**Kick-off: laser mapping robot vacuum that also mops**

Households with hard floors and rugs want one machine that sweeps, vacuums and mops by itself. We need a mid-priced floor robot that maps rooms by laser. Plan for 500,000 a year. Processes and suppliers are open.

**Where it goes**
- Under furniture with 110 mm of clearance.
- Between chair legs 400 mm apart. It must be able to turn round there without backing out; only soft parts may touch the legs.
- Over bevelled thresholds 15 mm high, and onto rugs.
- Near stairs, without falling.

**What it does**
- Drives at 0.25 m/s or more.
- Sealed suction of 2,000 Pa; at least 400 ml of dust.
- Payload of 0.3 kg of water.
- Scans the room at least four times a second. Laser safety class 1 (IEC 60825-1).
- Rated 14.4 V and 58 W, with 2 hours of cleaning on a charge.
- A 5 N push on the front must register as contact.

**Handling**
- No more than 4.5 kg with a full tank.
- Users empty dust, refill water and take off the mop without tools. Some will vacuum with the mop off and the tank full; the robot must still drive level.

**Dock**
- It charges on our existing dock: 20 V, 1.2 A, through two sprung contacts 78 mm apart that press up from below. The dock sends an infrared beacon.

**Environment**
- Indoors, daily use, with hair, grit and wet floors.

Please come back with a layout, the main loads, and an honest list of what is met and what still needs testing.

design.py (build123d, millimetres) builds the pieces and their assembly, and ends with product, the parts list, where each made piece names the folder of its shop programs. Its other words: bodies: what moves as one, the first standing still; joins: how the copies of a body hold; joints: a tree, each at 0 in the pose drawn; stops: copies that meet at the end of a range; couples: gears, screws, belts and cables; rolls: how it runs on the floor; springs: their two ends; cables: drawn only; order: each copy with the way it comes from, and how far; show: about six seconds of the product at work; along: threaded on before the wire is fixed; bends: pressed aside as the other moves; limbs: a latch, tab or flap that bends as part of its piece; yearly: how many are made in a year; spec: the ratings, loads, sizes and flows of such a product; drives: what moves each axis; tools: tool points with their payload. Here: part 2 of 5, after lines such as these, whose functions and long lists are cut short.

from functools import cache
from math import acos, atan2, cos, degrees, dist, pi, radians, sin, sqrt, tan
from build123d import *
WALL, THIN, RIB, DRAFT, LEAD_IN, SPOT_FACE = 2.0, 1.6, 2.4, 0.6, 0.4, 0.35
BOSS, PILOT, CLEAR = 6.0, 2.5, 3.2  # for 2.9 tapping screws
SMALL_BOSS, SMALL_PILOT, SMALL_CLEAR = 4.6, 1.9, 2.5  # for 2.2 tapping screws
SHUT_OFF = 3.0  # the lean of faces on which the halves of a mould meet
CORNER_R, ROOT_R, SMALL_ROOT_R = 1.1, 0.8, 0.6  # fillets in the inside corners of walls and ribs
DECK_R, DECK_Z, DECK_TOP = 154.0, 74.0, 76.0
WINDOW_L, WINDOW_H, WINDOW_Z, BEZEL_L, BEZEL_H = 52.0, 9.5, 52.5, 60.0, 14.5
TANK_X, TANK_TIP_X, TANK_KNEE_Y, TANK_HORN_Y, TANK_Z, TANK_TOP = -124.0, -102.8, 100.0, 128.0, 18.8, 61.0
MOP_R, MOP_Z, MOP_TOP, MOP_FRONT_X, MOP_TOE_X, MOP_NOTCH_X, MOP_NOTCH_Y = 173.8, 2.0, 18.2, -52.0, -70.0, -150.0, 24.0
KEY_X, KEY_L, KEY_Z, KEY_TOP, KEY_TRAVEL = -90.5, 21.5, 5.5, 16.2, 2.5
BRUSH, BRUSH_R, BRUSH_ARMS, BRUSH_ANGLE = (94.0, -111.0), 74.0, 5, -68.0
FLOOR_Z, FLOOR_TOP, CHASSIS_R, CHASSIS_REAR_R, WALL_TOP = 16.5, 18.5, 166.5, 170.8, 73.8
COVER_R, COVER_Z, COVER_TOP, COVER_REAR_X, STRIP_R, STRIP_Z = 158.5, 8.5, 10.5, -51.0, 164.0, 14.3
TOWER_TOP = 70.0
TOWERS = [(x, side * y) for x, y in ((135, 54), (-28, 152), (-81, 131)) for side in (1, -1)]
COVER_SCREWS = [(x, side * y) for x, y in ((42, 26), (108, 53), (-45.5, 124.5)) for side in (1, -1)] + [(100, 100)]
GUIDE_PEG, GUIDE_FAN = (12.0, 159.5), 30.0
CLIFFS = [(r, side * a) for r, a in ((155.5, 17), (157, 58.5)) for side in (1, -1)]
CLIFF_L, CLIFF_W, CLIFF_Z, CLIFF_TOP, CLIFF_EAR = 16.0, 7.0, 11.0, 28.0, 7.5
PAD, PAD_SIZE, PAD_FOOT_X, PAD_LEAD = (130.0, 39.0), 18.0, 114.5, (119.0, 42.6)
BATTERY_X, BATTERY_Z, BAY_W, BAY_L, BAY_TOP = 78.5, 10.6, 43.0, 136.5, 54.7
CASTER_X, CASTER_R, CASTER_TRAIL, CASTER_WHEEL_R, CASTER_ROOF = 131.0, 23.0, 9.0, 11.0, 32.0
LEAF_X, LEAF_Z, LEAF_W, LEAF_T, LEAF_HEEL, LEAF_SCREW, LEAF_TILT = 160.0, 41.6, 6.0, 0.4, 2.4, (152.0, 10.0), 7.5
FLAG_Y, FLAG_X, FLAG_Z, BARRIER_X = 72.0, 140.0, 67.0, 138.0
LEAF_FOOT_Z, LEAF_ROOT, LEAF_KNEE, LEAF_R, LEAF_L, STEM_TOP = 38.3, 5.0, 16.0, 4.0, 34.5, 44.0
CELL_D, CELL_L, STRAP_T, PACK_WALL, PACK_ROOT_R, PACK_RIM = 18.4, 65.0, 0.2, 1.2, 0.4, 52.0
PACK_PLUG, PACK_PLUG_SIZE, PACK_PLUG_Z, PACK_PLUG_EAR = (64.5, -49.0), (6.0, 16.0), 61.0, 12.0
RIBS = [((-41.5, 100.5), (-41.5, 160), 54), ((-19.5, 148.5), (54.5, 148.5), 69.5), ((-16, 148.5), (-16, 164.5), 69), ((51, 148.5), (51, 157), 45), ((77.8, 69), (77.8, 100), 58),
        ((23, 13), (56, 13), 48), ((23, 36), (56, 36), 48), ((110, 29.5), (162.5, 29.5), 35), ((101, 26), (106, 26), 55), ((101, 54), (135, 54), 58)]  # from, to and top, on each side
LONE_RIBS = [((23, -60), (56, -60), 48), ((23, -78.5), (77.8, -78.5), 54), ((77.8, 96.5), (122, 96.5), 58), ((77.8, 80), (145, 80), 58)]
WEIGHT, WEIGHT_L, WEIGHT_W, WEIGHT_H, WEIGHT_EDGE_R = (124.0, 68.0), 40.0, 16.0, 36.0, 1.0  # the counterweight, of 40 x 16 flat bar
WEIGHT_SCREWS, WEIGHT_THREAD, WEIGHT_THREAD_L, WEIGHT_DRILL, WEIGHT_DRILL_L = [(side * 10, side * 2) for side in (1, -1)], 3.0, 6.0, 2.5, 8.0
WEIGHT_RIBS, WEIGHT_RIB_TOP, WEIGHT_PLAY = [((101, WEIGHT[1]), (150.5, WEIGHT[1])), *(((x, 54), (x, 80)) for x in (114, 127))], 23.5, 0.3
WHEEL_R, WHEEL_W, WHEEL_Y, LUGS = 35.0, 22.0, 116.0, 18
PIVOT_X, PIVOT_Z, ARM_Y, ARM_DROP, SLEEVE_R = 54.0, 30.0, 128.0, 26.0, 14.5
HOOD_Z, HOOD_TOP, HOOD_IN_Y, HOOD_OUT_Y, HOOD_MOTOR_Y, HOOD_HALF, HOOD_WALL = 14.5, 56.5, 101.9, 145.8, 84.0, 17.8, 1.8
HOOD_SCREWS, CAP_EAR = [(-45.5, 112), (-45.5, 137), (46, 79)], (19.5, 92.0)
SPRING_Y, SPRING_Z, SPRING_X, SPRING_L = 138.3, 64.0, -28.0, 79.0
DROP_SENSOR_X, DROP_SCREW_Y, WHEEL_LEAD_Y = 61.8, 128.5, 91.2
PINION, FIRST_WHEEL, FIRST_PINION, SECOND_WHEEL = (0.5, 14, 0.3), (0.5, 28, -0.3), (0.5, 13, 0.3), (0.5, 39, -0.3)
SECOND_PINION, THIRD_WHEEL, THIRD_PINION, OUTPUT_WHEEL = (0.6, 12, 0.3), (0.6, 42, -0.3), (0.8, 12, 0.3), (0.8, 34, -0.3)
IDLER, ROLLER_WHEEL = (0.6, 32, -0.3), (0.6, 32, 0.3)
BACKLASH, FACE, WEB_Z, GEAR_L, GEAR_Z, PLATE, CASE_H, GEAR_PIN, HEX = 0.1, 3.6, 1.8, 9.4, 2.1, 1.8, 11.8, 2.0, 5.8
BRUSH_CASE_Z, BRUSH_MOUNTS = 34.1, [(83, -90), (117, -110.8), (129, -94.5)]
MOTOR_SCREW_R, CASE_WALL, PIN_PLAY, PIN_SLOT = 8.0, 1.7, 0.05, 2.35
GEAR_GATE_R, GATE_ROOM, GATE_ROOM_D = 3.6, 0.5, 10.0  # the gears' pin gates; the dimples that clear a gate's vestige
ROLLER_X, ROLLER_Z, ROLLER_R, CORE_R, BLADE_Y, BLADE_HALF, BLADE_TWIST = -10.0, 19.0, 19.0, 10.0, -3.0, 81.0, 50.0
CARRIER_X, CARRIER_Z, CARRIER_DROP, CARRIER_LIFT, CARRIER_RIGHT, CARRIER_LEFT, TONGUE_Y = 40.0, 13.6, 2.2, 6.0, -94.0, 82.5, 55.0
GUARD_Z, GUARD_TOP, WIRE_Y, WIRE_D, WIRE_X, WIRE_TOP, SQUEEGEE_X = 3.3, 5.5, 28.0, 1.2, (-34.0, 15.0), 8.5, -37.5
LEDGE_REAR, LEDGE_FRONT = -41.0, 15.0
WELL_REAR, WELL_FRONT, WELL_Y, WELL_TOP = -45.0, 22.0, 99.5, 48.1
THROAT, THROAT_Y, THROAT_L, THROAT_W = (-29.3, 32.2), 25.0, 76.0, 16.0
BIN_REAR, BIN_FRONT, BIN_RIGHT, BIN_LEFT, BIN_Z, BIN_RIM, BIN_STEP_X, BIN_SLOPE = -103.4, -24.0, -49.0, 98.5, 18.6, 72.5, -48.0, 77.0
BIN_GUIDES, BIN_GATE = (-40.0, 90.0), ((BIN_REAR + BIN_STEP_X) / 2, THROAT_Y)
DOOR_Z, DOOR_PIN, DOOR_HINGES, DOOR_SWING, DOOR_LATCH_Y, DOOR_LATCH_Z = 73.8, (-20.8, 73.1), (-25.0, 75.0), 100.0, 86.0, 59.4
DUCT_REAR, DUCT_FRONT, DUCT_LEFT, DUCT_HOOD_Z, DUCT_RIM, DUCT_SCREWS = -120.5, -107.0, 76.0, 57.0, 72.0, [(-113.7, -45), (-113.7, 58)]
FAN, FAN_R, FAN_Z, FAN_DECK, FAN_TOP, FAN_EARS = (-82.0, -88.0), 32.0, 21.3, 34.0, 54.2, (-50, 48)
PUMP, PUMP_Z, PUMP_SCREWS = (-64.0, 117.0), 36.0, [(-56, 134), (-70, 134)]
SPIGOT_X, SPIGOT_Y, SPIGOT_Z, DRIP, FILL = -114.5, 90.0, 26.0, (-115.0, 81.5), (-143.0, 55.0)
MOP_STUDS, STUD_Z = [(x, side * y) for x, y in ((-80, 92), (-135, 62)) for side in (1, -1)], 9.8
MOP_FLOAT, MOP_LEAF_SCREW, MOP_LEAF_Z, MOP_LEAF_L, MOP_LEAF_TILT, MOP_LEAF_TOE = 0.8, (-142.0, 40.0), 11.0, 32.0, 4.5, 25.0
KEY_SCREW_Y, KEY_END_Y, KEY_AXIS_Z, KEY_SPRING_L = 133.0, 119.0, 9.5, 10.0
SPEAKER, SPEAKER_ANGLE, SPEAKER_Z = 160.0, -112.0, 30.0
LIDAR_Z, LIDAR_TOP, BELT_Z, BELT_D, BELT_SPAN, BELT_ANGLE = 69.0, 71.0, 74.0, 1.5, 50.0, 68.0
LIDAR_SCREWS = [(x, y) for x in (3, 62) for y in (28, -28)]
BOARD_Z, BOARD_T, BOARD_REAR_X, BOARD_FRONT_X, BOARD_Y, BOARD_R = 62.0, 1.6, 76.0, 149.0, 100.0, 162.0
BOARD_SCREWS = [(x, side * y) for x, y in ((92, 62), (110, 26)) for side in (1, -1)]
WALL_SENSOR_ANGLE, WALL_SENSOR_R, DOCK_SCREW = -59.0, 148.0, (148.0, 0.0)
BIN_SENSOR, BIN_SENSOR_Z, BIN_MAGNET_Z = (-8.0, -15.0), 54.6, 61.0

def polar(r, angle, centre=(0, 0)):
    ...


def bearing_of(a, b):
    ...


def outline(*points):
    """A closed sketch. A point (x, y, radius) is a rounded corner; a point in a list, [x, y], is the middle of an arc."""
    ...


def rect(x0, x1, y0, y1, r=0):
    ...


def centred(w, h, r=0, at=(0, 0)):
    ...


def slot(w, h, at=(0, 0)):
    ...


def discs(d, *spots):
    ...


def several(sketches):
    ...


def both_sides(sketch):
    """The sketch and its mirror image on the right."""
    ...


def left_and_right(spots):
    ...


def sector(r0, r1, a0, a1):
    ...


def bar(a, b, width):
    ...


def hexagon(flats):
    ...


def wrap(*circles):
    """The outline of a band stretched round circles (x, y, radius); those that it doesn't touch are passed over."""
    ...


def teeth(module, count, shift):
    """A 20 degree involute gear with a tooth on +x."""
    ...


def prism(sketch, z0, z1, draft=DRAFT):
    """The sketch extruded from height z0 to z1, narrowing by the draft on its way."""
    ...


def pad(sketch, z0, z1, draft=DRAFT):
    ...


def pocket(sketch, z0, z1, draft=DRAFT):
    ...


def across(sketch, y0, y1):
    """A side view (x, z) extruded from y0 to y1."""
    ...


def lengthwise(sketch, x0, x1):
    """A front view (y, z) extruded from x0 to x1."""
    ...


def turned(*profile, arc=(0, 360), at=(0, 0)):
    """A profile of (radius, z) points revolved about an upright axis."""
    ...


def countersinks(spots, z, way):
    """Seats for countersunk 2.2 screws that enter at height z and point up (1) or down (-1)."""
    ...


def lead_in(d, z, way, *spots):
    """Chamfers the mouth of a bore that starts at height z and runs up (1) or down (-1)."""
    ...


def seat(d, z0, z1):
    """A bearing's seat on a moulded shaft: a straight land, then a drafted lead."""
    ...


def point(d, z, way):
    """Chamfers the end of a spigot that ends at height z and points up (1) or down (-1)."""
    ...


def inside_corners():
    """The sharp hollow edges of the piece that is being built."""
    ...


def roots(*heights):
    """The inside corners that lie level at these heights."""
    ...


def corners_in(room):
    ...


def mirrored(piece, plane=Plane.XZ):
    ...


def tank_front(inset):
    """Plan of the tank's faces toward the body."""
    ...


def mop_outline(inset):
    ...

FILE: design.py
@cache
def make_left_mop_key():
    with BuildPart() as key:
        face = sector(MOP_R - 1.7, MOP_R + 0.5, 110, 135) & centred(KEY_L, 400, 0, (KEY_X, 0))
        pad(face, KEY_AXIS_Z, KEY_TOP)
        pad(face, KEY_AXIS_Z, KEY_Z)
        add(across(centred(KEY_L, KEY_TOP - KEY_Z, 1.5, (KEY_X, (KEY_Z + KEY_TOP) / 2)), 100, 200), mode=Mode.INTERSECT)
        # Slider, tooth and spring peg
        pad(rect(KEY_X - 6.5, KEY_X + 6.5, KEY_END_Y, 170) & discs(2 * MOP_R - 1), KEY_AXIS_Z - 1, KEY_AXIS_Z + 1, 0)
        pad(centred(7, 1.6, 0, (KEY_X, KEY_END_Y + 0.8)), KEY_AXIS_Z - 3, KEY_AXIS_Z + 3, 0)
        pad(outline((KEY_X, KEY_END_Y + 3), (KEY_X + 3.5, KEY_END_Y + 3), (KEY_X + 3.5, KEY_END_Y + 4.5), (KEY_X + 1, KEY_END_Y + 6.5), (KEY_X, KEY_END_Y + 6.5)), KEY_AXIS_Z + 1, FLOOR_Z - 0.8)
        add(across(discs(3.6, (KEY_X, KEY_AXIS_Z)), KEY_END_Y - 3, KEY_END_Y))
        pocket(slot(4.9, 4.6 + KEY_TRAVEL, (KEY_X, KEY_SCREW_Y + KEY_TRAVEL / 2)), KEY_Z, KEY_TOP, 0)
    return key.part


@cache
def make_right_mop_key():
    return mirrored(make_left_mop_key())


def cloth_outline():
    return mop_outline(6) & rect(-200, MOP_TOE_X - 1, -200, 200)


@cache
def make_mop_cloth():
    with BuildPart() as cloth:
        pad(cloth_outline(), 0, MOP_Z, 0)
    return cloth.part


# Side brush
ARM_LINE = [(9, 10.4), (20, 8.8), (28, 6.2), (40, 3.1), (58, 1.3), (BRUSH_R, 1.3)]
HUB_Z, HUB_TOP = 7.4, 15.6


def arm_band(below, above, reach=0):
    """The arms' side view, revolved: below and above are their half thickness at the hub and at the tip."""
    offset = lambda r, ends: ends[0] + (ends[1] - ends[0]) * r / BRUSH_R
    lower, upper = ([(r, 0, z + offset(r, ends)) for r, z in ARM_LINE] for ends in (below, above))
    lower_end, upper_end = ((BRUSH_R + reach, 0, line[-1][2]) for line in (lower, upper))
    edges = [Edge.make_spline([Vector(p) for p in line]) for line in (lower, upper)]
    edges += [Edge.make_line(a, b) for a, b in ((lower[0], upper[0]), (lower[-1], lower_end), (lower_end, upper_end), (upper_end, upper[-1])) if a != b]
    return Solid.revolve(Rot(0, 0, 180 / BRUSH_ARMS) * Face(Wire(edges)), 360, Axis.Z)


@cache
def make_brush_hub():
    with BuildPart() as hub:
        add(turned((2.6, HUB_Z), (6.9, HUB_Z), (7, HUB_Z + 2), (8.5, HUB_Z + 2), (8.5, HUB_Z + 3.4), (5.6, HUB_Z + 3.4), (5.5, HUB_TOP), (SMALL_CLEAR / 2, HUB_TOP), (SMALL_CLEAR / 2, HUB_Z + 2), (2.6, HUB_Z + 2)))
        pocket(hexagon(HEX + 0.2), HUB_TOP, HUB_Z + 3.6)
    return hub.part


@cache
def make_side_brush():
    """Five silicone arms with forked tips, moulded over the hub."""
    arm = outline((8, -2.2), (42, -1.5), (BRUSH_R - 0.5, -2.1), (BRUSH_R - 0.5, -0.7), (56, -0.5), (56, 0.5), (BRUSH_R - 0.5, 0.7), (BRUSH_R - 0.5, 2.1), (42, 1.5), (8, 2.2))
    with BuildPart() as brush:
        pad(several(Rot(0, 0, 360 * k / BRUSH_ARMS) * arm for k in range(BRUSH_ARMS)), -1, HUB_TOP, 0)
        add(arm_band((-1.6, -0.9), (1.6, 0.9)), mode=Mode.INTERSECT)
        add(turned((4, HUB_Z), (9, HUB_Z), (11, HUB_Z + 2), (11, HUB_Z + 5), (4, HUB_Z + 5)))
        add([make_brush_hub(), prism(discs(10), 0, 20, 0)], mode=Mode.SUBTRACT)
    return brush.part


# Chassis and what hangs on it
def boss_set(spots, base, top, small=False, floor=0.0):
    """Screw bosses that stand or hang from height base, and their pilot holes, which end floor past the base."""
    return prism(discs(SMALL_BOSS + 0.2 if small else BOSS + 0.2, *spots), base, top), prism(discs(SMALL_PILOT if small else PILOT, *spots), top, base - floor * (1 if top > base else -1))


def bosses(*sets):
    """Those that stand free get a fillet at the root."""
    before = set(inside_corners())
    add([body for body, _ in sets])
    fillet([edge for edge in inside_corners() if edge.is_closed and edge not in before], SMALL_ROOT_R)
    add([holes for _, holes in sets], mode=Mode.SUBTRACT)


TOWER_SETS = [(TOWERS, BOARD_Z, TOWER_TOP, PILOT), (BOARD_SCREWS[2:], BOARD_Z - 6, BOARD_Z, SMALL_PILOT)]  # places, shoulder, top, pilot hole


def finish_towers(spots, shoulder, top, pilot):
    """Sets a boss on each tower, and cores the tower from below."""
    pad(discs(BOSS + 0.2, *spots), shoulder, top)
    pocket(discs(6.4, *spots), FLOOR_Z, shoulder - THIN)
    pocket(discs(pilot, *spots), top, shoulder - 2)


def under_slope(offset):
    """All that lies ahead of and under the bin's 45 degree face, by this much or more along x."""
    return across(outline((-BIN_SLOPE + offset, 0), (100, 0), (100, 100), (100 - BIN_SLOPE + offset, 100)), -200, 200)


def roller_well(wall):
    return prism(rect(WELL_REAR - wall, WELL_FRONT + wall, -WELL_Y - wall * 0.95, WELL_Y + wall * 0.95, 1), FLOOR_Z, WELL_TOP + wall) & under_slope(4.2 - wall * sqrt(2))


def hood_outline(inset):
    rear, front = -WHEEL_R - 4.8 + inset, PIVOT_X + HOOD_HALF - inset
    bay = PIVOT_X - HOOD_HALF + inset
    return outline((rear, HOOD_IN_Y + inset, 3 - inset), (bay, HOOD_IN_Y + inset), (bay, HOOD_MOTOR_Y + inset, 3 - inset), (front, HOOD_MOTOR_Y + inset, 3 - inset),
                   (front, HOOD_OUT_Y - inset, 5 - inset), (rear, HOOD_OUT_Y - inset, 3 - inset))


def cap_screws():
    return [(PIVOT_X + side * CAP_EAR[0], CAP_EAR[1]) for side in (1, -1)]


def spigot_arch():
    return prism(rect(TANK_X - 1, TANK_X + 4.6, SPIGOT_Y - 6, SPIGOT_Y + 6), FLOOR_Z, SPIGOT_Z + 6, SHUT_OFF)


def motor_opening():
    """The roller's motor and gear case stand through the well's roof and walls."""
    return prism(rect(-13, 33.2, 40, HOOD_IN_Y + 3.5), WELL_TOP + WALL + 1, FLOOR_Z - 0.1, SHUT_OFF)


def fan_screws():
    return [polar(FAN_R + 5, a, FAN) for a in FAN_EARS]


def cliff_screws():
    return [polar(r - CLIFF_EAR, a) for r, a in CLIFFS]


def pack_plug_screws():
    return [(PACK_PLUG[0], PACK_PLUG[1] + side * PACK_PLUG_EAR) for side in (1, -1)]


def pack_plug_outline(gap):
    return centred(PACK_PLUG_SIZE[0] + 2 * gap, PACK_PLUG_SIZE[1] + 2 * gap, 0.5 + gap, PACK_PLUG)


@cache
def make_chassis():
    caster, roof = (CASTER_X, 0), CASTER_ROOF + WALL
    with BuildPart() as chassis:
        pad(discs(2 * CHASSIS_R - 1) + sector(150, CHASSIS_REAR_R, 102, 258), FLOOR_Z, FLOOR_TOP, 0)
        # Rim, with its ribs
        ring = prism(discs(2 * CHASSIS_R), FLOOR_Z, WALL_TOP) - prism(discs(2 * CHASSIS_R - 5), FLOOR_Z, WALL_TOP, -DRAFT)
        add(ring & prism(sector(150, 180, -106, 124), FLOOR_Z, WALL_TOP))
        pad(several(Rot(0, 0, side * (76.5 + 1.5 * k)) * rect(CHASSIS_R - 1.5, CHASSIS_R + 1.4, -1, 1) for side in (1, -1) for k in range(4)), FLOOR_Z, 56)
        # Tank bay, whose wall is cut down for the fan's exhaust; bin bay
        pad((tank_front(-3.1) - tank_front(-0.6)) & discs(339), FLOOR_TOP, WALL_TOP)
        pocket(rect(TANK_X - 5, TANK_TIP_X + 8, -145, -50), WALL_TOP + 0.2, TANK_TOP)
        pad(outline((BIN_REAR - 1, BIN_RIGHT - 3), (DOOR_PIN[0] + 6.2, BIN_RIGHT - 3), (DOOR_PIN[0] + 6.2, BIN_LEFT + 2.9), (BIN_REAR - 1, BIN_LEFT + 2.9), (BIN_REAR - 1, BIN_LEFT + 0.4),
                    (DOOR_PIN[0] + 3.6, BIN_LEFT + 0.4), (DOOR_PIN[0] + 3.6, BIN_RIGHT - 0.5), (BIN_REAR - 1, BIN_RIGHT - 0.5)), FLOOR_Z, WALL_TOP)
        # Wheel wells and bulkheads
        add([prism(both_sides(bar(a, b, RIB)), FLOOR_TOP, top) for a, b, top in RIBS] + [prism(bar(a, b, RIB), FLOOR_TOP, top) for a, b, top in LONE_RIBS])
        # Domes of the pockets that open downward (roller, battery, caster), and towers
        add(roller_well(WALL))
        pad(centred(BAY_W + 2 * RIB, BAY_L + 2 * RIB, 4.4, (BATTERY_X, 0)), FLOOR_Z, BAY_TOP + WALL)
        pad(discs(2 * (CASTER_R + 1.2 + WALL), caster), FLOOR_Z, roof)
        for spots, shoulder, _, _ in TOWER_SETS:
            pad(discs(10, *spots), FLOOR_Z, shoulder)
        # Fillets: where walls meet each other, then where they stand on the floor
        fillet([edge for edge in inside_corners() if edge.length > 5 and edge.center().Z > FLOOR_TOP + 1], CORNER_R)
        fillet(roots(FLOOR_TOP), ROOT_R)
        # Cheeks that keep the bumper's springs from turning; guides that press the bin's filter onto its gasket
        pad(both_sides(several(centred(7, 1.7, 0, (LEAF_SCREW[0] + 1.5, LEAF_SCREW[1] + side * 4.8)) for side in (1, -1))), FLOOR_TOP, LEAF_FOOT_Z + 1.4)
        pad(several(rect(BIN_FRONT - 0.15, DOOR_PIN[0] + 4.6, y - 1, y + 1) for y in BIN_GUIDES), WELL_TOP + WALL, BIN_RIM - 5)
        ramp = across(outline((BIN_STEP_X, FLOOR_TOP), (WELL_REAR - 1, FLOOR_TOP), (WELL_REAR - 1, 29), (BIN_STEP_X + 0.06, 24)), -200, 200)
        add(prism(several(rect(BIN_STEP_X - 1, WELL_REAR, y - 1, y + 1) for y in BIN_GUIDES), FLOOR_TOP, 30) & ramp)
        # The pockets, with fillets in their roofs
        add(roller_well(0), mode=Mode.SUBTRACT)
        pocket(centred(BAY_W, BAY_L, 2, (BATTERY_X, 0)), FLOOR_Z, BAY_TOP)
        pocket(discs(2 * (CASTER_R + 1.2), caster), FLOOR_Z, CASTER_ROOF)
        fillet([*corners_in(roller_well(WALL / 2)), *roots(BAY_TOP, CASTER_ROOF)], ROOT_R)
        # The rim's notches for the springs, the wall sensor and the bumper's flags
        pocket(rect(150, 175, -47, 47), WALL_TOP + 0.2, LEAF_FOOT_Z)
        pocket(sector(160, 170, -75, -54), WALL_TOP + 0.2, WINDOW_Z - 7)
        pocket(both_sides(rect(140, 160, FLAG_Y - 3, FLAG_Y + 3)), WALL_TOP + 0.2, FLAG_Z - 1)
        # Low ribs, whose ends lean back, lead the counterweight onto its screw holes
        room = prism(centred(WEIGHT_L + 2 * WEIGHT_PLAY, WEIGHT_W + 2 * WEIGHT_PLAY, 0, WEIGHT), FLOOR_TOP, WEIGHT_RIB_TOP, -6)
        add([prism(bar(a, b, THIN), FLOOR_TOP, WEIGHT_RIB_TOP) - room for a, b in WEIGHT_RIBS])
        # The caster's bearing
        pad(discs(9.4, caster), roof, STEM_TOP)
        fillet(roots(roof).filter_by(lambda edge: edge.is_closed), ROOT_R)
        pocket(discs(4.32, caster), CASTER_ROOF, STEM_TOP)
        lead_in(4.1, STEM_TOP, -1, caster)
        # Towers and bosses; the last two sets hang, for the mop plate's studs and springs
        for tower in TOWER_SETS:
            finish_towers(*tower)
        bosses(boss_set(BOARD_SCREWS[:2], BAY_TOP + WALL, BOARD_Z, small=True, floor=0.4),
               boss_set(pack_plug_screws(), BAY_TOP + WALL, PACK_PLUG_Z, small=True, floor=WALL),
               boss_set(cliff_screws(), FLOOR_TOP, CLIFF_TOP, small=True),
               boss_set(LIDAR_SCREWS[:2], WELL_TOP + WALL, LIDAR_Z),
               boss_set(LIDAR_SCREWS[2:], BAY_TOP + WALL, LIDAR_Z),
               boss_set(COVER_SCREWS + left_and_right(HOOD_SCREWS), FLOOR_TOP, FLOOR_TOP + 6.5, floor=WALL),
               boss_set(fan_screws(), FLOOR_TOP, FAN_DECK),
               boss_set(PUMP_SCREWS, FLOOR_TOP, PUMP_Z, small=True),
               boss_set(BRUSH_MOUNTS, FLOOR_TOP, BRUSH_CASE_Z - CASE_H, small=True, floor=1.3),
               boss_set([polar(SPEAKER - 9, SPEAKER_ANGLE)], FLOOR_TOP, SPEAKER_Z, small=True),
               boss_set([(SPIGOT_X + 6.5, SPIGOT_Y)], FLOOR_TOP, SPIGOT_Z - 1, small=True),
               boss_set(left_and_right([(PAD_FOOT_X, PAD[1])]), FLOOR_TOP, FLOOR_TOP + 4.5, small=True, floor=WALL),
               boss_set(left_and_right([LEAF_SCREW]), roof, LEAF_FOOT_Z, small=True, floor=WALL),
               boss_set([DOCK_SCREW], roof, WINDOW_Z - 4.5, small=True),
               boss_set([BIN_SENSOR], WELL_TOP + WALL, BIN_SENSOR_Z, small=True, floor=1),
               boss_set(MOP_STUDS, FLOOR_Z, STUD_Z, small=True, floor=0.6),
               boss_set(left_and_right([MOP_LEAF_SCREW]), FLOOR_Z, MOP_LEAF_Z, small=True, floor=1.1))
        pad(discs(3.6, DRIP), FLOOR_TOP, FLOOR_TOP + 5)
        pad(discs(3.6, DRIP), FLOOR_Z, FLOOR_Z - 3)
        # Underneath: seats of the carrier's trunnions, the bumper's pegs, backs of the charging pads, catches of the mop plate
        seats = both_sides(several(centred(8.4, 3.6, 0, (CARRIER_X, TONGUE_Y + side * 11)) for side in (1, -1)))
        pad(seats, FLOOR_Z, COVER_TOP + 0.1)
        add(across(outline((CARRIER_X - 2.2, COVER_TOP), (CARRIER_X + 2.2, COVER_TOP), (CARRIER_X + 2.15, CARRIER_Z), [CARRIER_X, CARRIER_Z + 2.15], (CARRIER_X - 2.15, CARRIER_Z)), -75, 75), mode=Mode.SUBTRACT)
        pad(both_sides(discs(4, GUIDE_PEG)), FLOOR_Z, STRIP_Z + 0.1, 0)
        pad(both_sides(several(centred(14, 1.3, 0, (PAD[0], PAD[1] + side * 5)) for side in (1, -1))), FLOOR_Z, COVER_Z + 0.45)
        pad(both_sides(outline((KEY_X - 0.3, KEY_END_Y + 4.7), (KEY_X - 0.3, KEY_END_Y + 9), (KEY_X - 7, KEY_END_Y + 9), (KEY_X - 7, KEY_END_Y + 8.2), (KEY_X - 1.3, KEY_END_Y + 4.7))), FLOOR_Z, FLOOR_Z - 3, 0)
        # Openings: wheel modules, roller motor, throat, side brush, cliff sensors, spigot, screws, leads, drip
        pocket(both_sides(hood_outline(-0.25) + discs(SMALL_BOSS + 0.8, *cap_screws())), FLOOR_Z, FLOOR_TOP + ROOT_R, 0)
        add(motor_opening(), mode=Mode.SUBTRACT)
        pocket(rect(WELL_REAR - WALL - 1, -19, THROAT_Y - THROAT_L / 2 - 5.5, THROAT_Y + THROAT_L / 2 + 5.5), WELL_TOP + WALL, 28)
        pocket(discs(28, BRUSH), FLOOR_Z, FLOOR_TOP, 0)
        pocket(several(Rot(0, 0, a) * centred(CLIFF_W + 0.2, CLIFF_L + 0.2, 1.5, (r, 0)) for r, a in CLIFFS), FLOOR_Z, FLOOR_TOP + ROOT_R, 0)
        pocket(discs(GATE_ROOM_D, BIN_GATE), FLOOR_TOP, FLOOR_TOP - GATE_ROOM, 45)  # clears the vestige of the bin's gate
        add(spigot_arch(), mode=Mode.SUBTRACT)
        pocket(discs(CLEAR, *DUCT_SCREWS) + both_sides(discs(6, PAD_LEAD)), FLOOR_Z, FLOOR_TOP + ROOT_R, 0)
        pocket(Pos(*WEIGHT) * discs(WEIGHT_THREAD + 0.4, *WEIGHT_SCREWS), FLOOR_Z, FLOOR_TOP, 0)
        pocket(pack_plug_outline(0.8), BAY_TOP, BAY_TOP + WALL, 0)
        pocket(discs(1.7, DRIP), FLOOR_Z - 3, FLOOR_TOP + 5)
    return chassis.part


@cache
def make_counterweight():
    """Balances a full tank and bin about the wheels' axle when the mop plate is off. It stands opposite the side brush's drive."""
    tip = WEIGHT_DRILL_L + WEIGHT_DRILL / 2 / tan(radians(59))
    with BuildPart() as weight:
        pad(centred(WEIGHT_L, WEIGHT_W, WEIGHT_EDGE_R), 0, WEIGHT_H, 0)
        add([turned((0, 0), (WEIGHT_DRILL / 2, 0), (WEIGHT_DRILL / 2, WEIGHT_DRILL_L), (0, tip), at=p) for p in WEIGHT_SCREWS], mode=Mode.SUBTRACT)
        pocket(discs(WEIGHT_THREAD, *WEIGHT_SCREWS), 0, WEIGHT_THREAD_L, 0)
    return weight.part


def over_cover(rise, reach=COVER_R + 2):
    """All that lies above the bottom cover's underside by this much; the cover ramps up to its edge and is dished over the side brush."""
    body = turned((0, COVER_Z + rise), (COVER_R - 10.5, COVER_Z + rise), (COVER_R + 1, COVER_Z + 4 + rise), (reach, COVER_Z + 4 + rise), (reach, 50), (0, 50), arc=(180, 540))
    return body - turned((0, 0), (29.7, 0), (29.7, COVER_Z - 1 + rise), (13, COVER_Z + 5.2 + rise), (0, COVER_Z + 5.2 + rise), at=BRUSH)


COVER_RIBS = [((26, 8), (54, 8)), ((26, 18), (54, 18)), ((26, 34), (54, 34)), ((56, 1), (56, 69)), ((58, 70.5), (125, 70.5)), ((101, 1), (101, 69)), ((103, 28), (144, 28)), ((103, 61), (133, 61)), ((26, 72), (54, 72))]
COVER_LONE_RIBS = [((79, 73), (79, 122)), ((82, 84), (121, 84)), ((82, 110), (97, 110)), ((109, 86), (109, 98))]


@cache
def make_bottom_cover():
    with BuildPart() as cover:
        add(over_cover(0) - over_cover(WALL))
        add(prism(discs(2 * COVER_R) & rect(COVER_REAR_X, 200, -200, 200), 0, 30, 0), mode=Mode.INTERSECT)
        pad(sector(COVER_R - 2, COVER_R - 0.3, -40, 50), COVER_Z + 4.8, FLOOR_Z, 0)
        pad(discs(9.6, *COVER_SCREWS), COVER_TOP - 0.5, FLOOR_Z)
        pad(both_sides(several(centred(3.8, 3.4, 0, (CARRIER_X, TONGUE_Y + side * 11)) for side in (1, -1))), COVER_TOP, CARRIER_Z - 2.15, 0)
        pad(both_sides(several(bar(a, b, 1.4) for a, b in COVER_RIBS)) + several(bar(a, b, 1.4) for a, b in COVER_LONE_RIBS), COVER_TOP - 0.5, FLOOR_Z - 0.2)
        pocket(discs(6.2, *COVER_SCREWS), COVER_Z, FLOOR_Z - WALL)
        pocket(discs(GATE_ROOM_D, (BATTERY_X, 0)), COVER_TOP, COVER_TOP - GATE_ROOM, 45)  # clears the vestige of the battery case's gate
        pocket(discs(CLEAR, *COVER_SCREWS), COVER_Z, FLOOR_Z, 0)
        pocket(rect(-60, WELL_FRONT - 0.5, -WELL_Y - 1, WELL_Y + 1) + both_sides(outline((-WHEEL_R - 2.5, WELL_Y), (WHEEL_R + 5, WELL_Y, 3), (WHEEL_R + 5, ARM_Y - 0.5), (PIVOT_X - 2, ARM_Y - 0.5, 3),
                                                                                         (PIVOT_X - 2, HOOD_OUT_Y - 1.3, 4), (-WHEEL_R - 2.5, HOOD_OUT_Y - 1.3, 4))), 0, 20, 0)
        pocket(several([discs(2 * CASTER_R + 2, (CASTER_X, 0)), discs(28.5, BRUSH), both_sides(rect(PAD[0] - 10.3, PAD[0] + 9.3, PAD[1] - 9.3, PAD[1] + 9.3, 1))]), 0, 20, 0)
        pocket(several(Rot(0, 0, a) * rect(r - CLIFF_W / 2 - 0.5, r + 12, -CLIFF_L / 2 - 0.5, CLIFF_L / 2 + 0.5, 2) for r, a in CLIFFS), 20, 0)
    return cover.part

@cache
def make_cliff_cover():
    """A clear cup with a divider between lamp and detector."""
    nose = lambda inset: lengthwise(rect(-CLIFF_L / 2 - 1 + inset, CLIFF_L / 2 + 1 - inset, CLIFF_Z + inset, 40, 5.5 - inset), -10, 10)
    with BuildPart() as cover:
        pad(centred(CLIFF_W, CLIFF_L, 1.5), FLOOR_TOP, CLIFF_Z)
        pad(centred(CLIFF_W + 1.2, CLIFF_L + 1.2, 2), FLOOR_TOP, CLIFF_TOP)
        add(nose(0), mode=Mode.INTERSECT)
        add(prism(centred(CLIFF_W - 2.2, CLIFF_L - 2.2, 0.6), CLIFF_TOP, CLIFF_Z) & nose(1.2), mode=Mode.SUBTRACT)
        pad(centred(CLIFF_W - 2, 1.1), CLIFF_Z + 1, CLIFF_Z + 4, 0)
    return cover.part


def leaf_line():
    """The bumper spring's arm in plan: the centre of its bend, and its direction."""
    return (LEAF_X + LEAF_R, LEAF_KNEE), 90 - LEAF_TILT


def leaf_tip():
    centre, way = leaf_line()
    return polar(LEAF_L, way, polar(LEAF_R, way + 90, centre))


@cache
def make_left_bumper_spring():
    (centre, way), back, bend = leaf_line(), LEAF_X - LEAF_T, LEAF_HEEL
    knee = lambda r: (polar(r, 180, centre), list(polar(r, 180 - LEAF_TILT / 2, centre)), polar(r, way + 90, centre))
    heel = (back - bend, LEAF_FOOT_Z + LEAF_T + bend)
    with BuildPart() as spring:
        pad(outline((LEAF_X, LEAF_ROOT), *knee(LEAF_R), leaf_tip(), polar(LEAF_T, way + 90, leaf_tip()), *knee(LEAF_R + LEAF_T)[::-1], (back, LEAF_ROOT)), LEAF_Z, LEAF_Z + LEAF_W, 0)
        add(across(outline((back, LEAF_Z), polar(bend, 0, heel), list(polar(bend, -45, heel)), polar(bend, -90, heel), (LEAF_SCREW[0] - 3.5, LEAF_FOOT_Z + LEAF_T), (LEAF_SCREW[0] - 3.5, LEAF_FOOT_Z),
                           polar(bend + LEAF_T, -90, heel), list(polar(bend + LEAF_T, -45, heel)), polar(bend + LEAF_T, 0, heel), (LEAF_X, LEAF_Z)), LEAF_SCREW[1] - 4, LEAF_SCREW[1] + 4))
        pocket(discs(SMALL_CLEAR, LEAF_SCREW), LEAF_FOOT_Z, LEAF_Z, 0)
    return spring.part


@cache
def make_right_bumper_spring():
    return mirrored(make_left_bumper_spring())


PAD_T, PAD_BEND, PAD_LEG_W = 0.4, 0.5, 10.0


@cache
def make_charging_pad():
    rear, outer = PAD[0] - PAD_SIZE / 2, PAD_BEND + PAD_T
    leg = rear - outer
    with BuildPart() as contact:
        pad(centred(PAD_SIZE, PAD_SIZE, 1.5, (PAD[0], 0)), COVER_Z, COVER_Z + PAD_T, 0)
        add(across(outline((rear + 1, COVER_Z), (leg, COVER_Z, outer), (leg, FLOOR_Z - PAD_T, PAD_BEND), (PAD_FOOT_X - 4, FLOOR_Z - PAD_T), (PAD_FOOT_X - 4, FLOOR_Z),
                           (leg + PAD_T, FLOOR_Z, outer), (leg + PAD_T, COVER_Z + PAD_T, PAD_BEND), (rear + 1, COVER_Z + PAD_T)), -PAD_LEG_W / 2, PAD_LEG_W / 2))
        pocket(discs(SMALL_CLEAR, (PAD_FOOT_X, 0)), FLOOR_Z - 1, FLOOR_Z, 0)
    return contact.part


FORK_Z, FORK_RIM, FORK_TOP = 6.5, 22.0, CASTER_ROOF - 0.8


def fork_bowl(inset):
    return turned((0, FORK_Z + inset), (CASTER_R - 0.2 - inset, FORK_Z + inset, 9 - inset), (CASTER_R - inset, FORK_RIM), (CASTER_R - inset, FORK_RIM + 10), (0, FORK_RIM + 10))


def fork_slot():
    return prism(rect(-CASTER_TRAIL - 11.8, 11.8 - CASTER_TRAIL, -9.5, 9.5, 4), FORK_Z - 1, 2 * CASTER_WHEEL_R + 0.8)


@cache
def make_caster_fork():
    with BuildPart() as fork:
        add((fork_bowl(0) - fork_bowl(1.8)) & prism(discs(60), 0, FORK_RIM, 0))
        add(prism(rect(-CASTER_TRAIL - 13.4, 13.6 - CASTER_TRAIL, -12, 12, 6), FORK_Z, FORK_RIM + 2.4) & fork_bowl(0.3))
        pad(discs(8.4), FORK_RIM + 2, FORK_TOP)
        gable = turned((0, FORK_Z), (CASTER_R, FORK_Z), (CASTER_R, FORK_RIM - 1.5), (3.6, FORK_TOP - 0.6), (0, FORK_TOP - 0.6))
        add(prism(centred(50, 2) + centred(2, 50), FORK_Z, FORK_TOP) & fork_bowl(0.9) & gable)  # four gussets brace the stem's boss
        add(fork_slot(), mode=Mode.SUBTRACT)
        pocket(discs(3.94), FORK_TOP, FORK_RIM + 1.8, 0)
        lead_in(3.94, FORK_TOP, -1)
        add(across(discs(2.96, (-CASTER_TRAIL, CASTER_WHEEL_R)), -30, 30), mode=Mode.SUBTRACT)
    return fork.part


@cache
def make_caster_roller():
    r = CASTER_WHEEL_R
    half = [(1.56, 0.5), (1.65, 9), (3.3, 9), (3.45, 1), (r - 3.2, 1), (r - 3.05, 8.6), (r - 1.7, 8.6)]
    with BuildPart() as roller:
        add(turned(*half, [r, 0], *((x, -z) for x, z in half[::-1])))
    return roller.part


STEM_L = 20.0


@cache
def make_caster_stem():
    """The end that is pressed into the fork has a rolled knurl."""
    with BuildPart() as stem:
        add(turned((0, 1.5), (3.5, 1.5, 0.4), (3.5, 0), (2, 0), (2, 0.5 - STEM_L), (1.6, -STEM_L), (0, -STEM_L)))
    return stem.part


# Battery
CELL_Z = [BATTERY_Z + PACK_WALL + 0.02 + CELL_D * (k + 0.5) for k in (0, 1)]


def pack_outline(inset):
    return centred(2 * CELL_D + 3.7 - 2 * inset, 2 * CELL_L + 4.3 - 2 * inset, 2.4 - inset, (BATTERY_X, 0))


@cache
def make_battery_case():
    with BuildPart() as case:
        pad(pack_outline(0), PACK_RIM, BATTERY_Z)
        pocket(pack_outline(PACK_WALL), PACK_RIM, BATTERY_Z + PACK_WALL)
        fillet(inside_corners(), PACK_ROOT_R)
    return case.part


@cache
def make_battery_lid():
    with BuildPart() as lid:
        pad(pack_outline(0), PACK_RIM, PACK_RIM + PACK_WALL, 0)
        pad(pack_outline(PACK_WALL + 0.1) - pack_outline(2.3), PACK_RIM, PACK_RIM - 1.2, 0)
        pad(several(centred(32, 1.1, 0, (BATTERY_X, y)) for y in (-62.5, 28, 54)), PACK_RIM, CELL_Z[1] + CELL_D / 2 + 0.03)  # hold the cells down
        fillet(corners_in(prism(pack_outline(PACK_WALL + 0.6), PACK_RIM - 1, PACK_RIM + 1, 0)), PACK_ROOT_R)
        pocket(pack_plug_outline(0.1), PACK_RIM, PACK_RIM + PACK_WALL, 0)
    return lid.part


STRAP_L, STRAP_W, PACK_PAD = 28.0, 8.0, (30.0, 20.0)


@cache
def make_cell_strap():
    with BuildPart() as strap:
        pad(centred(STRAP_L, STRAP_W, 1.5), 0, STRAP_T, 0)
    return strap.part


@cache
def make_battery_pad():
    with BuildPart() as foam:
        pad(centred(*PACK_PAD, 2), 0, 2, 0)
    return foam.part


# Gear trains: stations from the output back to the motor, in the plane of their case
def spacing(wheel, pinion):
    return wheel[0] * (wheel[1] + pinion[1]) / 2


def tip_r(gear):
    return gear[0] * (gear[1] / 2 + 1 + gear[2])


def root_r(gear):
    return tip_r(gear) - 2.25 * gear[0]


def apex(a, from_a, b, from_b, side):
    return polar(from_a, bearing_of(a, b) + side * degrees(acos((from_a ** 2 + dist(a, b) ** 2 - from_b ** 2) / (2 * from_a * dist(a, b)))), a)


def phases(stations, meshes, first):
    """How far each gear is turned, so that tooth meets gap."""
    turns = [first]
    for a, b, (wheel, pinion) in zip(stations, stations[1:], meshes):
        turns.append(bearing_of(a, b) + 180 - (180 - (bearing_of(a, b) - turns[-1]) * wheel[1]) / pinion[1])
    return turns


WHEEL_MESHES = [(OUTPUT_WHEEL, THIRD_PINION), (THIRD_WHEEL, SECOND_PINION), (SECOND_WHEEL, FIRST_PINION), (FIRST_WHEEL, PINION)]  # 59.5 : 1
AXLE = (PIVOT_X, WHEEL_R - PIVOT_Z)
ARM_ANGLE = bearing_of((0, 0), AXLE)
WHEEL_TRAIN = [polar(-sum(spacing(*m) for m in WHEEL_MESHES[:k]), ARM_ANGLE, AXLE) for k in range(3)]
WHEEL_TRAIN += [apex((0, 0), spacing(*WHEEL_MESHES[3]), WHEEL_TRAIN[2], spacing(*WHEEL_MESHES[2]), 1), (0, 0)]
WHEEL_EARS = [polar(side * 16.8, ARM_ANGLE + 90, polar(22, ARM_ANGLE)) for side in (1, -1)] + [polar(17.7, ARM_ANGLE, AXLE)]

BRUSH_MESHES = WHEEL_MESHES[:2] + [(SECOND_WHEEL, PINION)]  # 27.6 : 1
BRUSH_TRAIN = [polar(sum(spacing(*m) for m in BRUSH_MESHES[:k]), -60) for k in range(3)]
BRUSH_TRAIN += [polar(spacing(*BRUSH_MESHES[2]), -25, BRUSH_TRAIN[2])]
BRUSH_EARS = [(0.3, -31), (27.6, -7.8), (-17.7, 0)]

ROLLER_MESHES = [(ROLLER_WHEEL, IDLER), (IDLER, SECOND_PINION), (SECOND_WHEEL, PINION)]  # 7.4 : 1
ROLLER_MOTOR = (-26, 27)
ROLLER_TRAIN = [(0, 0), polar(spacing(*ROLLER_MESHES[0]), 120)]
ROLLER_TRAIN += [apex(ROLLER_TRAIN[1], spacing(*ROLLER_MESHES[1]), ROLLER_MOTOR, spacing(*ROLLER_MESHES[2]), -1), ROLLER_MOTOR]
ROLLER_EARS, ROLLER_PEGS = [(6.3, 20.4), (-23.2, 3.7), (-21.5, 41.7)], [(0, 9.7), (-9.7, 0)]


def motor_screw_angle(train):
    return bearing_of(train[-1], train[-2]) + 90


def motor_screws(train):
    return [polar(side * MOTOR_SCREW_R, motor_screw_angle(train), train[-1]) for side in (1, -1)]


def case_outline(train, meshes, motor_r, inset=0.0):
    return wrap(*((*p, tip_r(wheel) + 0.6 + CASE_WALL - inset) for p, (wheel, _) in zip(train, meshes)), (*train[-1], motor_r - inset))


def gear_case(train, meshes, motor_r, ears):
    """A tray with the motor under its floor, holes for the gears' pins and ears for the cover's screws."""
    pad(case_outline(train, meshes, motor_r), CASE_H, 0)
    pad(discs(SMALL_BOSS, *ears), CASE_H, 0)
    pocket(case_outline(train, meshes, motor_r, CASE_WALL), CASE_H, PLATE)
    fillet(roots(PLATE), SMALL_ROOT_R)
    pocket(discs(GATE_ROOM_D, *train[1:-1]), PLATE, PLATE - GATE_ROOM, 0)
    pad(discs(4.4, *train[1:-1]), PLATE - GATE_ROOM, PLATE + 0.2, 0)
    pocket(several([discs(GEAR_PIN - 0.02, *train[1:-1]), discs(6.5, train[-1]), discs(2.7, *motor_screws(train))]), 0, GEAR_Z, 0)
    pocket(discs(5.3, *motor_screws(train)), PLATE + SMALL_ROOT_R, PLATE - SPOT_FACE, 0)
    pocket(discs(SMALL_PILOT, *ears), CASE_H, 1.2)
    lead_in(GEAR_PIN - 0.2, PLATE + 0.2, -1, *train[1:-1])


def gear_cover(train, meshes, motor_r, ears):
    """The second gear's pin locates the cover in a round hole; the other pins stand in slots that point at it."""
    locator = train[2]
    slots = lambda grow: several(Pos(*p) * Rot(0, 0, bearing_of(p, locator)) * slot(PIN_SLOT + grow, GEAR_PIN + PIN_PLAY + grow) for p in train[1:-1] if p != locator)
    pad(case_outline(train, meshes, motor_r) + discs(SMALL_BOSS, *ears), CASE_H, CASE_H + PLATE, 0)
    pocket(discs(GATE_ROOM_D, *train[1:-1]), CASE_H, CASE_H + GATE_ROOM, 0)
    pad(discs(4.4, *train[1:-1]), CASE_H + GATE_ROOM, CASE_H - 0.2, 0)
    pocket(several([discs(GEAR_PIN + PIN_PLAY, locator), slots(0), discs(SMALL_CLEAR, *ears)]), CASE_H - 1, CASE_H + PLATE, 0)
    lead_in(GEAR_PIN, CASE_H - 0.2, 1, locator)
    pocket(slots(2 * LEAD_IN), CASE_H - 0.2, CASE_H + 0.4, 45)


def cluster(wheel, pinion):
    """A wheel with a pinion on it; the web is thinned between rim and hub where there is room."""
    with BuildPart() as gear:
        pad(teeth(*wheel), 0, FACE, 0)
        pad(teeth(*pinion) if pinion else discs(5.2), FACE, GEAR_L, 0 if pinion else DRAFT)
        pocket(discs(2 * root_r(wheel) - 3) - discs(5.2), 0, WEB_Z, 0)
        pocket(discs(GEAR_PIN + 0.1), 0, GEAR_L, 0)
        lead_in(GEAR_PIN, 0, 1)
        lead_in(GEAR_PIN, GEAR_L, -1)
    return gear.part


@cache
def make_first_gear():
    return cluster(FIRST_WHEEL, FIRST_PINION)


@cache
def make_second_gear():
    return cluster(SECOND_WHEEL, SECOND_PINION)


@cache
def make_third_gear():
    return cluster(THIRD_WHEEL, THIRD_PINION)


@cache
def make_idler():
    return cluster(IDLER, None)


PINION_L, PINION_BORE = 4.5, 25.4 * 5 / 64  # a tight fit on the 2 mm shaft


@cache
def make_motor_pinion():
    with BuildPart() as pinion:
        pad(teeth(*PINION), 0, PINION_L, 0)
        pocket(discs(PINION_BORE), 0, PINION_L, 0)
    return pinion.part


GEAR_TOP, BOSS_END, OUTPUT_FACE = GEAR_Z + GEAR_L, -14.0, 5.3


@cache
def make_wheel_shaft():
    """The last gear of a wheel, with its shaft, two bearing seats and a hexagon."""
    with BuildPart() as shaft:
        pad(teeth(*OUTPUT_WHEEL), GEAR_TOP, GEAR_TOP - OUTPUT_FACE, 0)
        pad(discs(10.2), GEAR_TOP - OUTPUT_FACE, PLATE)
        seat(8, PLATE, BOSS_END + 5)
        seat(7, BOSS_END + 5, BOSS_END)
        pad(hexagon(HEX), BOSS_END, BOSS_END - 4.4)
        point(6.4, BOSS_END - 4.4, -1)
        pocket(discs(21.5) - discs(10), GEAR_TOP, GEAR_TOP - 3, 0)
        pocket(discs(4.4), GEAR_TOP, BOSS_END + 4)
        pocket(discs(SMALL_PILOT), BOSS_END - 4.4, BOSS_END + 2)
    return shaft.part


BRUSH_HEX_END = BRUSH_CASE_Z - HUB_Z - 3.6 - GATE_ROOM


@cache
def make_brush_shaft():
    neck = BRUSH_CASE_Z - HUB_TOP
    with BuildPart() as shaft:
        pad(teeth(*OUTPUT_WHEEL), GEAR_Z, GEAR_Z + 4, 0)
        pad(discs(7), GEAR_Z, 0, 0)
        pad(discs(10.2), GEAR_Z + 4, GEAR_TOP)
        pad(discs(8), GEAR_TOP, neck)
        pad(hexagon(HEX), neck, BRUSH_HEX_END)
        point(7, 0, -1)
        point(6.4, BRUSH_HEX_END, 1)
        pocket(discs(21.5) - discs(10), GEAR_Z, GEAR_Z + 2, 0)
        pocket(discs(4.4), 0, neck - 3.5)
        pocket(discs(SMALL_PILOT), BRUSH_HEX_END, neck - 1.8)
    return shaft.part


CORE_RIGHT, CORE_LEFT, ROLLER_SEAT = -86.0, 79.8, 1.5
ROLLER_HEX_END = CORE_LEFT - CARRIER_LEFT - 4.9


@cache
def make_roller_shaft():
    neck = CORE_LEFT - CARRIER_LEFT + 0.2
    with BuildPart() as shaft:
        pad(teeth(*ROLLER_WHEEL), GEAR_TOP, GEAR_TOP - FACE, 0)
        pad(discs(7), GEAR_TOP, CASE_H + PLATE, 0)
        pad(discs(10.2), GEAR_TOP - FACE, ROLLER_SEAT + 5, 0)
        seat(8, ROLLER_SEAT + 5, neck)
        pad(hexagon(HEX), neck, ROLLER_HEX_END)
        point(7, CASE_H + PLATE, 1)
        point(6.4, ROLLER_HEX_END, -1)
        pocket(discs(15) - discs(9.6), GEAR_TOP, GEAR_TOP - 1.8, 0)
        pocket(discs(3.6), CASE_H + PLATE, ROLLER_HEX_END + 1.8)
    return shaft.part


# Wheel modules. The gear case's z is the pivot and points outward; its x points to the rear
HOOK_X = PIVOT_X - SPRING_X - SPRING_L
HOOK_R = SPRING_Z - PIVOT_Z
KEY_R, KEY_T, FLAG_REACH = 21.0, 4.0, 17.4


@cache
def make_left_gear_case():
    flag = lambda r: (polar(r, 97), list(polar(r, 108)), (-FLAG_REACH, sqrt(r ** 2 - FLAG_REACH ** 2)))
    horn = outline((-6, 14), (6, 14), (HOOK_X, HOOK_R - 4), (HOOK_X, HOOK_R + 3, 1), (-2.5, HOOK_R + 3), *flag(HOOK_R + 3), *flag(HOOK_R - 1.7)[::-1])
    with BuildPart() as case:
        pad(horn, CASE_H, CASE_H - 3, 0)  # its flag leaves the drop sensor's beam when the wheel is 16 down
        pocket(discs(2.4, (HOOK_X - 3.7, HOOK_R)), CASE_H, CASE_H - 3, 0)  # for the spring's hook
        pad(Rot(0, 0, 90 + ARM_DROP / 2) * rect(SLEEVE_R - 1, KEY_R + 0.12, -KEY_T / 2 - 0.12, KEY_T / 2 + 0.12), CASE_H, -8)  # meets both stops
        gear_case(WHEEL_TRAIN, WHEEL_MESHES, SLEEVE_R + 0.4, WHEEL_EARS)
        pad(discs(2 * SLEEVE_R), 0, -28)  # the journal, round the motor
        pocket(discs(25.4), -28, 0)
        pad(discs(20.8, AXLE), 0, BOSS_END)
        fillet(corners_in(prism(discs(22, AXLE), -1, 1, 0)), ROOT_R)
        pocket(discs(16, AXLE), PLATE, PLATE - 5)  # bearing 688
        pocket(discs(17, AXLE), BOSS_END, BOSS_END + 5)  # bearing 697
        pocket(discs(14, AXLE), PLATE - 5, BOSS_END + 5)
        lead_in(16, PLATE, -1, AXLE)
        lead_in(17, BOSS_END, 1, AXLE)
        lead_in(25.4, -28, 1)
    return case.part


@cache
def make_right_gear_case():
    return mirrored(make_left_gear_case(), Plane.YZ)


@cache
def make_left_gear_cover():
    with BuildPart() as cover:
        gear_cover(WHEEL_TRAIN, WHEEL_MESHES, SLEEVE_R + 0.4, WHEEL_EARS)
        pad(discs(8) - discs(5), CASE_H + PLATE, HOOD_OUT_Y - HOOD_WALL - ARM_Y - 0.35, 0)  # bears on the housing's wall
        pad(discs(9, AXLE), CASE_H, CASE_H - 0.15, 0)
    return cover.part


@cache
def make_right_gear_cover():
    return mirrored(make_left_gear_cover(), Plane.YZ)


HUB_R, HUB_WEB = 31.0, -8.5


def hub_face():
    """The hub's outside, with the bead that keys the tyre."""
    half = [(HUB_R, WHEEL_W / 2), (HUB_R + 0.15, 1), (HUB_R + 0.9, 1)]
    return half + [(r, -z) for r, z in half[::-1]]


@cache
def make_wheel_hub():
    nose = ARM_Y + BOSS_END - WHEEL_Y
    with BuildPart() as hub:
        add(turned(*hub_face(), (HUB_R - 1.8, -WHEEL_W / 2), (HUB_R - 2, HUB_WEB), (SMALL_CLEAR / 2, HUB_WEB), (SMALL_CLEAR / 2, nose), (4.9, nose), (5.3, HUB_WEB + 1.8), (HUB_R - 2, HUB_WEB + 1.8), (HUB_R - 1.8, WHEEL_W / 2)))
        pad(several(Rot(0, 0, 30 + 60 * k) * rect(4.5, HUB_R - 1.5, -0.7, 0.7) for k in range(6)), HUB_WEB + 1.8, nose - 1)
        fillet(corners_in(prism(discs(2 * HUB_R - 2), -WHEEL_W / 2, WHEEL_W / 2)), SMALL_ROOT_R)
        pocket(hexagon(HEX + 0.15), nose, HUB_WEB + 1.5)  # its floor clears the shaft's gate
    return hub.part


@cache
def make_tyre():
    """Two staggered rows of lugs."""
    pitch, groove = 360 / LUGS, WHEEL_R - 1.8
    tread = outline(*(p for k in range(LUGS) for p in (polar(groove, pitch * (k - 0.34)), polar(WHEEL_R, pitch * (k - 0.28)), list(polar(WHEEL_R, pitch * k)), polar(WHEEL_R, pitch * (k + 0.28)),
                                                      polar(groove, pitch * (k + 0.34)), list(polar(groove, pitch * (k + 0.5))))))
    with BuildPart() as tyre:
        pad(tread, 0, WHEEL_W / 2)
        pad(Rot(0, 0, pitch / 2) * tread, 0, -WHEEL_W / 2)
        add(turned((0, WHEEL_W / 2), *hub_face(), (0, -WHEEL_W / 2)), mode=Mode.SUBTRACT)
    return tyre.part


SADDLES = [(HOOD_IN_Y + HOOD_WALL + (HOOD_TOP - HOOD_WALL - HOOD_Z) * tan(radians(DRAFT)) - 1.5, SLEEVE_R - 0.1), (ARM_Y - 1.7, SLEEVE_R + 0.15)]  # y and radius: the inner one is flush with the wall, and the journal tapers
SADDLE_Z = 24.5


def saddle_cuts(x):
    return Part([across(discs(2 * r, (x, PIVOT_Z)), y - 2.5, y + 2.5).solid() for y, r in SADDLES])


def hook_window():
    return prism(rect(SPRING_X - 8.6, SPRING_X - 4.4, SPRING_Y - 2.6, SPRING_Y + 2.6), HOOD_TOP - HOOD_WALL - 0.5, SPRING_Z + 1.5, SHUT_OFF)


def wheel_dome(inset):
    r = WHEEL_R + 3.2 - inset
    return prism(rect(-r - 1, r + 1, HOOD_IN_Y + inset, ARM_Y + 2.8 - inset), HOOD_Z, DECK_Z) & across(discs(2 * r, (0, WHEEL_R)), 0, 200) & prism(centred(100, 400), HOOD_TOP - 3, DECK_Z, 0)


@cache
def make_left_wheel_housing():
    roof = HOOD_TOP - HOOD_WALL
    stop = KEY_R * sin(radians(ARM_DROP / 2)) + KEY_T / 2 * cos(radians(ARM_DROP / 2))
    with BuildPart() as hood:
        pad(hood_outline(0), HOOD_Z, HOOD_TOP)
        add(wheel_dome(0))
        pad(several([*(rect(x - 4, -WHEEL_R - 4, y - 4, y + 4, 2) for x, y in HOOD_SCREWS[:2]), rect(HOOD_SCREWS[2][0] - 4, HOOD_SCREWS[2][0] + 4, HOOD_SCREWS[2][1] - 4, HOOD_MOTOR_Y + 1.5, 1),
                     rect(-WHEEL_R, WHEEL_R, HOOD_OUT_Y - 1, HOOD_OUT_Y + 2.4)]), HOOD_Z, FLOOR_Z, 0)
        pad(discs(SMALL_BOSS, *cap_screws()), HOOD_Z, HOOD_Z + 7.5)
        pocket(hood_outline(HOOD_WALL), HOOD_Z, roof)
        add(wheel_dome(HOOD_WALL), mode=Mode.SUBTRACT)
        # Two saddles for the arm's journal; the flanks of the notch in the outer one are the arm's stops
        pad(several(rect(PIVOT_X - HOOD_HALF + 0.9, PIVOT_X + HOOD_HALF - 0.9, y - 1.5, y + 1.5) for y, _ in SADDLES), roof, SADDLE_Z)
        fillet(corners_in(prism(hood_outline(HOOD_WALL / 2), SADDLE_Z + 1, DECK_Z)), SMALL_ROOT_R)
        add(saddle_cuts(PIVOT_X), mode=Mode.SUBTRACT)
        pocket(several(centred(2 * r + 0.2, 5, 0, (PIVOT_X, y)) for y, r in SADDLES), SADDLE_Z - 1, PIVOT_Z)
        pocket(centred(2 * stop + 0.25, 5, 0, (PIVOT_X, SADDLES[1][0])), PIVOT_Z + 10, PIVOT_Z + KEY_R + 1.5)
        # The spring's hook and its rib, the horn's slot, the drop sensor's boss, the way for the motor's lead
        pad(rect(SPRING_X - 8, SPRING_X, SPRING_Y - 1.7, SPRING_Y + 1.7), HOOD_TOP, SPRING_Z + 4.5)
        add(across(outline((SPRING_X - 1, HOOD_TOP), (SPRING_X + 30, HOOD_TOP), (SPRING_X + 30, HOOD_TOP + 1), (SPRING_X - 1, HOOD_TOP + 2.9)), SPRING_Y - 0.8, SPRING_Y + 0.8))
        add(hook_window(), mode=Mode.SUBTRACT)
        pad(discs(SMALL_BOSS, (DROP_SENSOR_X, DROP_SCREW_Y)), roof, roof - 3.8)
        pocket(several([rect(PIVOT_X - 32, PIVOT_X + 5.3, SPRING_Y - 2.1, SPRING_Y + 2.1), discs(9, (PIVOT_X, WHEEL_LEAD_Y))]), roof - ROOT_R, HOOD_TOP, 0)
        pocket(discs(SMALL_PILOT, (DROP_SENSOR_X, DROP_SCREW_Y)), HOOD_TOP, roof - 3.8)
        pocket(discs(SMALL_PILOT, *cap_screws()), HOOD_Z, HOOD_Z + 6)
        pocket(discs(CLEAR, *HOOD_SCREWS), HOOD_Z, FLOOR_Z, 0)
    return hood.part


@cache
def make_right_wheel_housing():
    return mirrored(make_left_wheel_housing())


@cache
def make_pivot_cap():
    with BuildPart() as cap:
        pad(rect(-SLEEVE_R, SLEEVE_R, HOOD_MOTOR_Y, ARM_Y - 0.3, 2) + slot(2 * CAP_EAR[0] + 6, 6, (0, CAP_EAR[1])), HOOD_Z, HOOD_Z - HOOD_WALL, 0)
        pad(several(centred(23, 2.4, 0, (0, y)) for y, _ in SADDLES), HOOD_Z, SADDLE_Z - 2)
        add(saddle_cuts(0), mode=Mode.SUBTRACT)
        countersinks([(x - PIVOT_X, y) for x, y in cap_screws()], HOOD_Z - HOOD_WALL, 1)
    return cap.part


def spring_tube(outer, wire, length):  # a coil spring's envelope, without coils or hooks
    with BuildPart() as spring:
        pad(discs(outer) - discs(outer - 2 * wire), 0, length, 0)
    return spring.part


WHEEL_SPRING, KEY_SPRING = (7.0, 0.8), (5.0, 0.45)  # outside and wire


@cache
def make_wheel_spring():
    return spring_tube(*WHEEL_SPRING, SPRING_L)


@cache
def make_key_spring():
    return spring_tube(*KEY_SPRING, KEY_SPRING_L)


# Side brush drive. The case's z points down
def in_brush_case(p):
    return (p[0] - BRUSH[0], BRUSH[1] - p[1])


@cache
def make_brush_gear_case():
    mounts = [in_brush_case(p) for p in BRUSH_MOUNTS]
    with BuildPart() as case:
        pad(several(wrap((*p, 2.7), (*polar(5, bearing_of(p, BRUSH_TRAIN[1]), p), 3.2)) for p in mounts), CASE_H, CASE_H - PLATE, 0)
        gear_case(BRUSH_TRAIN, BRUSH_MESHES, 12.7, BRUSH_EARS)
        pocket(several([discs(7.2), discs(SMALL_CLEAR, *mounts)]), 0, CASE_H, 0)
    return case.part


@cache
def make_brush_gear_cover():
    with BuildPart() as cover:
        gear_cover(BRUSH_TRAIN, BRUSH_MESHES, 12.7, BRUSH_EARS)
        pad(discs(27), CASE_H + PLATE, BRUSH_CASE_Z - 13.3)  # the cup that keeps hair off the shaft
        pocket(discs(24), BRUSH_CASE_Z - 13.3, CASE_H + PLATE)
        pad(discs(11.6), CASE_H + PLATE, BRUSH_CASE_Z - HUB_TOP - 0.4)
        pocket(discs(8.2), CASE_H, BRUSH_CASE_Z - HUB_TOP)
        lead_in(8.2, CASE_H, 1)
    return cover.part


# Main roller
def shell_profile(r, rear, foot):
    """The carrier's section: a quarter round, then a 45 degree flat for the throat."""
    flat, waist = r * sqrt(2), CARRIER_Z - ROLLER_Z
    points = [(-rear - foot, GUARD_TOP - ROLLER_Z), (-rear - 0.1, waist), (-rear, flat - rear), (r - flat, r), (0, r), list(polar(r, 45)), (r, 0), (r + 0.1, waist), (r + foot, GUARD_TOP - ROLLER_Z)]
    return Pos(ROLLER_X, ROLLER_Z) * outline(*points)


def end_cap_outline(gap):
    r = CORE_R + 0.5 + gap
    return outline((-r - 0.15, GUARD_TOP - ROLLER_Z + 0.05 - 3 * gap), (r + 0.15, GUARD_TOP - ROLLER_Z + 0.05 - 3 * gap), (r, 0), [0, r], (-r, 0))


def end_notch():
    return across(Pos(ROLLER_X, ROLLER_Z) * end_cap_outline(0.15), CARRIER_RIGHT - 0.5, CARRIER_RIGHT + 4)


def carrier_end(z, draft):
    """All that lies inside the carrier's right end, from its parting to height z."""
    return prism(rect(-60, 30, CARRIER_RIGHT, 100), CARRIER_Z, z, draft)


def drive_holes():
    return across(several([discs(9, (ROLLER_X, ROLLER_Z)), discs(2.6, *((ROLLER_X - x, ROLLER_Z + z) for x, z in ROLLER_PEGS))]), CARRIER_LEFT - 2.4, CARRIER_LEFT + 1)


@cache
def make_carrier():
    with BuildPart() as carrier:
        add(across(shell_profile(ROLLER_R + 4, 29.2, 0), CARRIER_RIGHT, CARRIER_LEFT) & (carrier_end(50, SHUT_OFF) + carrier_end(0, DRAFT)))
        pad(rect(LEDGE_REAR, LEDGE_FRONT, CARRIER_RIGHT + 4, CARRIER_LEFT), CARRIER_Z, CARRIER_Z - WALL, 0)
        pad(both_sides(rect(LEDGE_FRONT - 3, CARRIER_X, TONGUE_Y - 8, TONGUE_Y + 8)), CARRIER_Z, CARRIER_Z - 2.4, 0)  # off the floor, these tongues rest on the bottom cover
        add([across(discs(4, (CARRIER_X, CARRIER_Z)), side * TONGUE_Y - 13, side * TONGUE_Y + 13) for side in (1, -1)])
        add(across(shell_profile(ROLLER_R + 2, 27, 0.2), -100, 100) & prism(rect(-60, 30, CARRIER_RIGHT + 3, CARRIER_LEFT - 1.8), GUARD_TOP, 50), mode=Mode.SUBTRACT)
        fillet(corners_in(across(shell_profile(ROLLER_R + 2.5, 27.5, 0.2), CARRIER_RIGHT, CARRIER_LEFT)), ROOT_R)
        pocket(centred(THROAT_W / sqrt(2), THROAT_L, 2, (THROAT[0], THROAT_Y)), ROLLER_Z, 50, 0)
        add([end_notch(), drive_holes()], mode=Mode.SUBTRACT)
    return carrier.part


THROAT_H, THROAT_WAIST = 11.35, 5.5
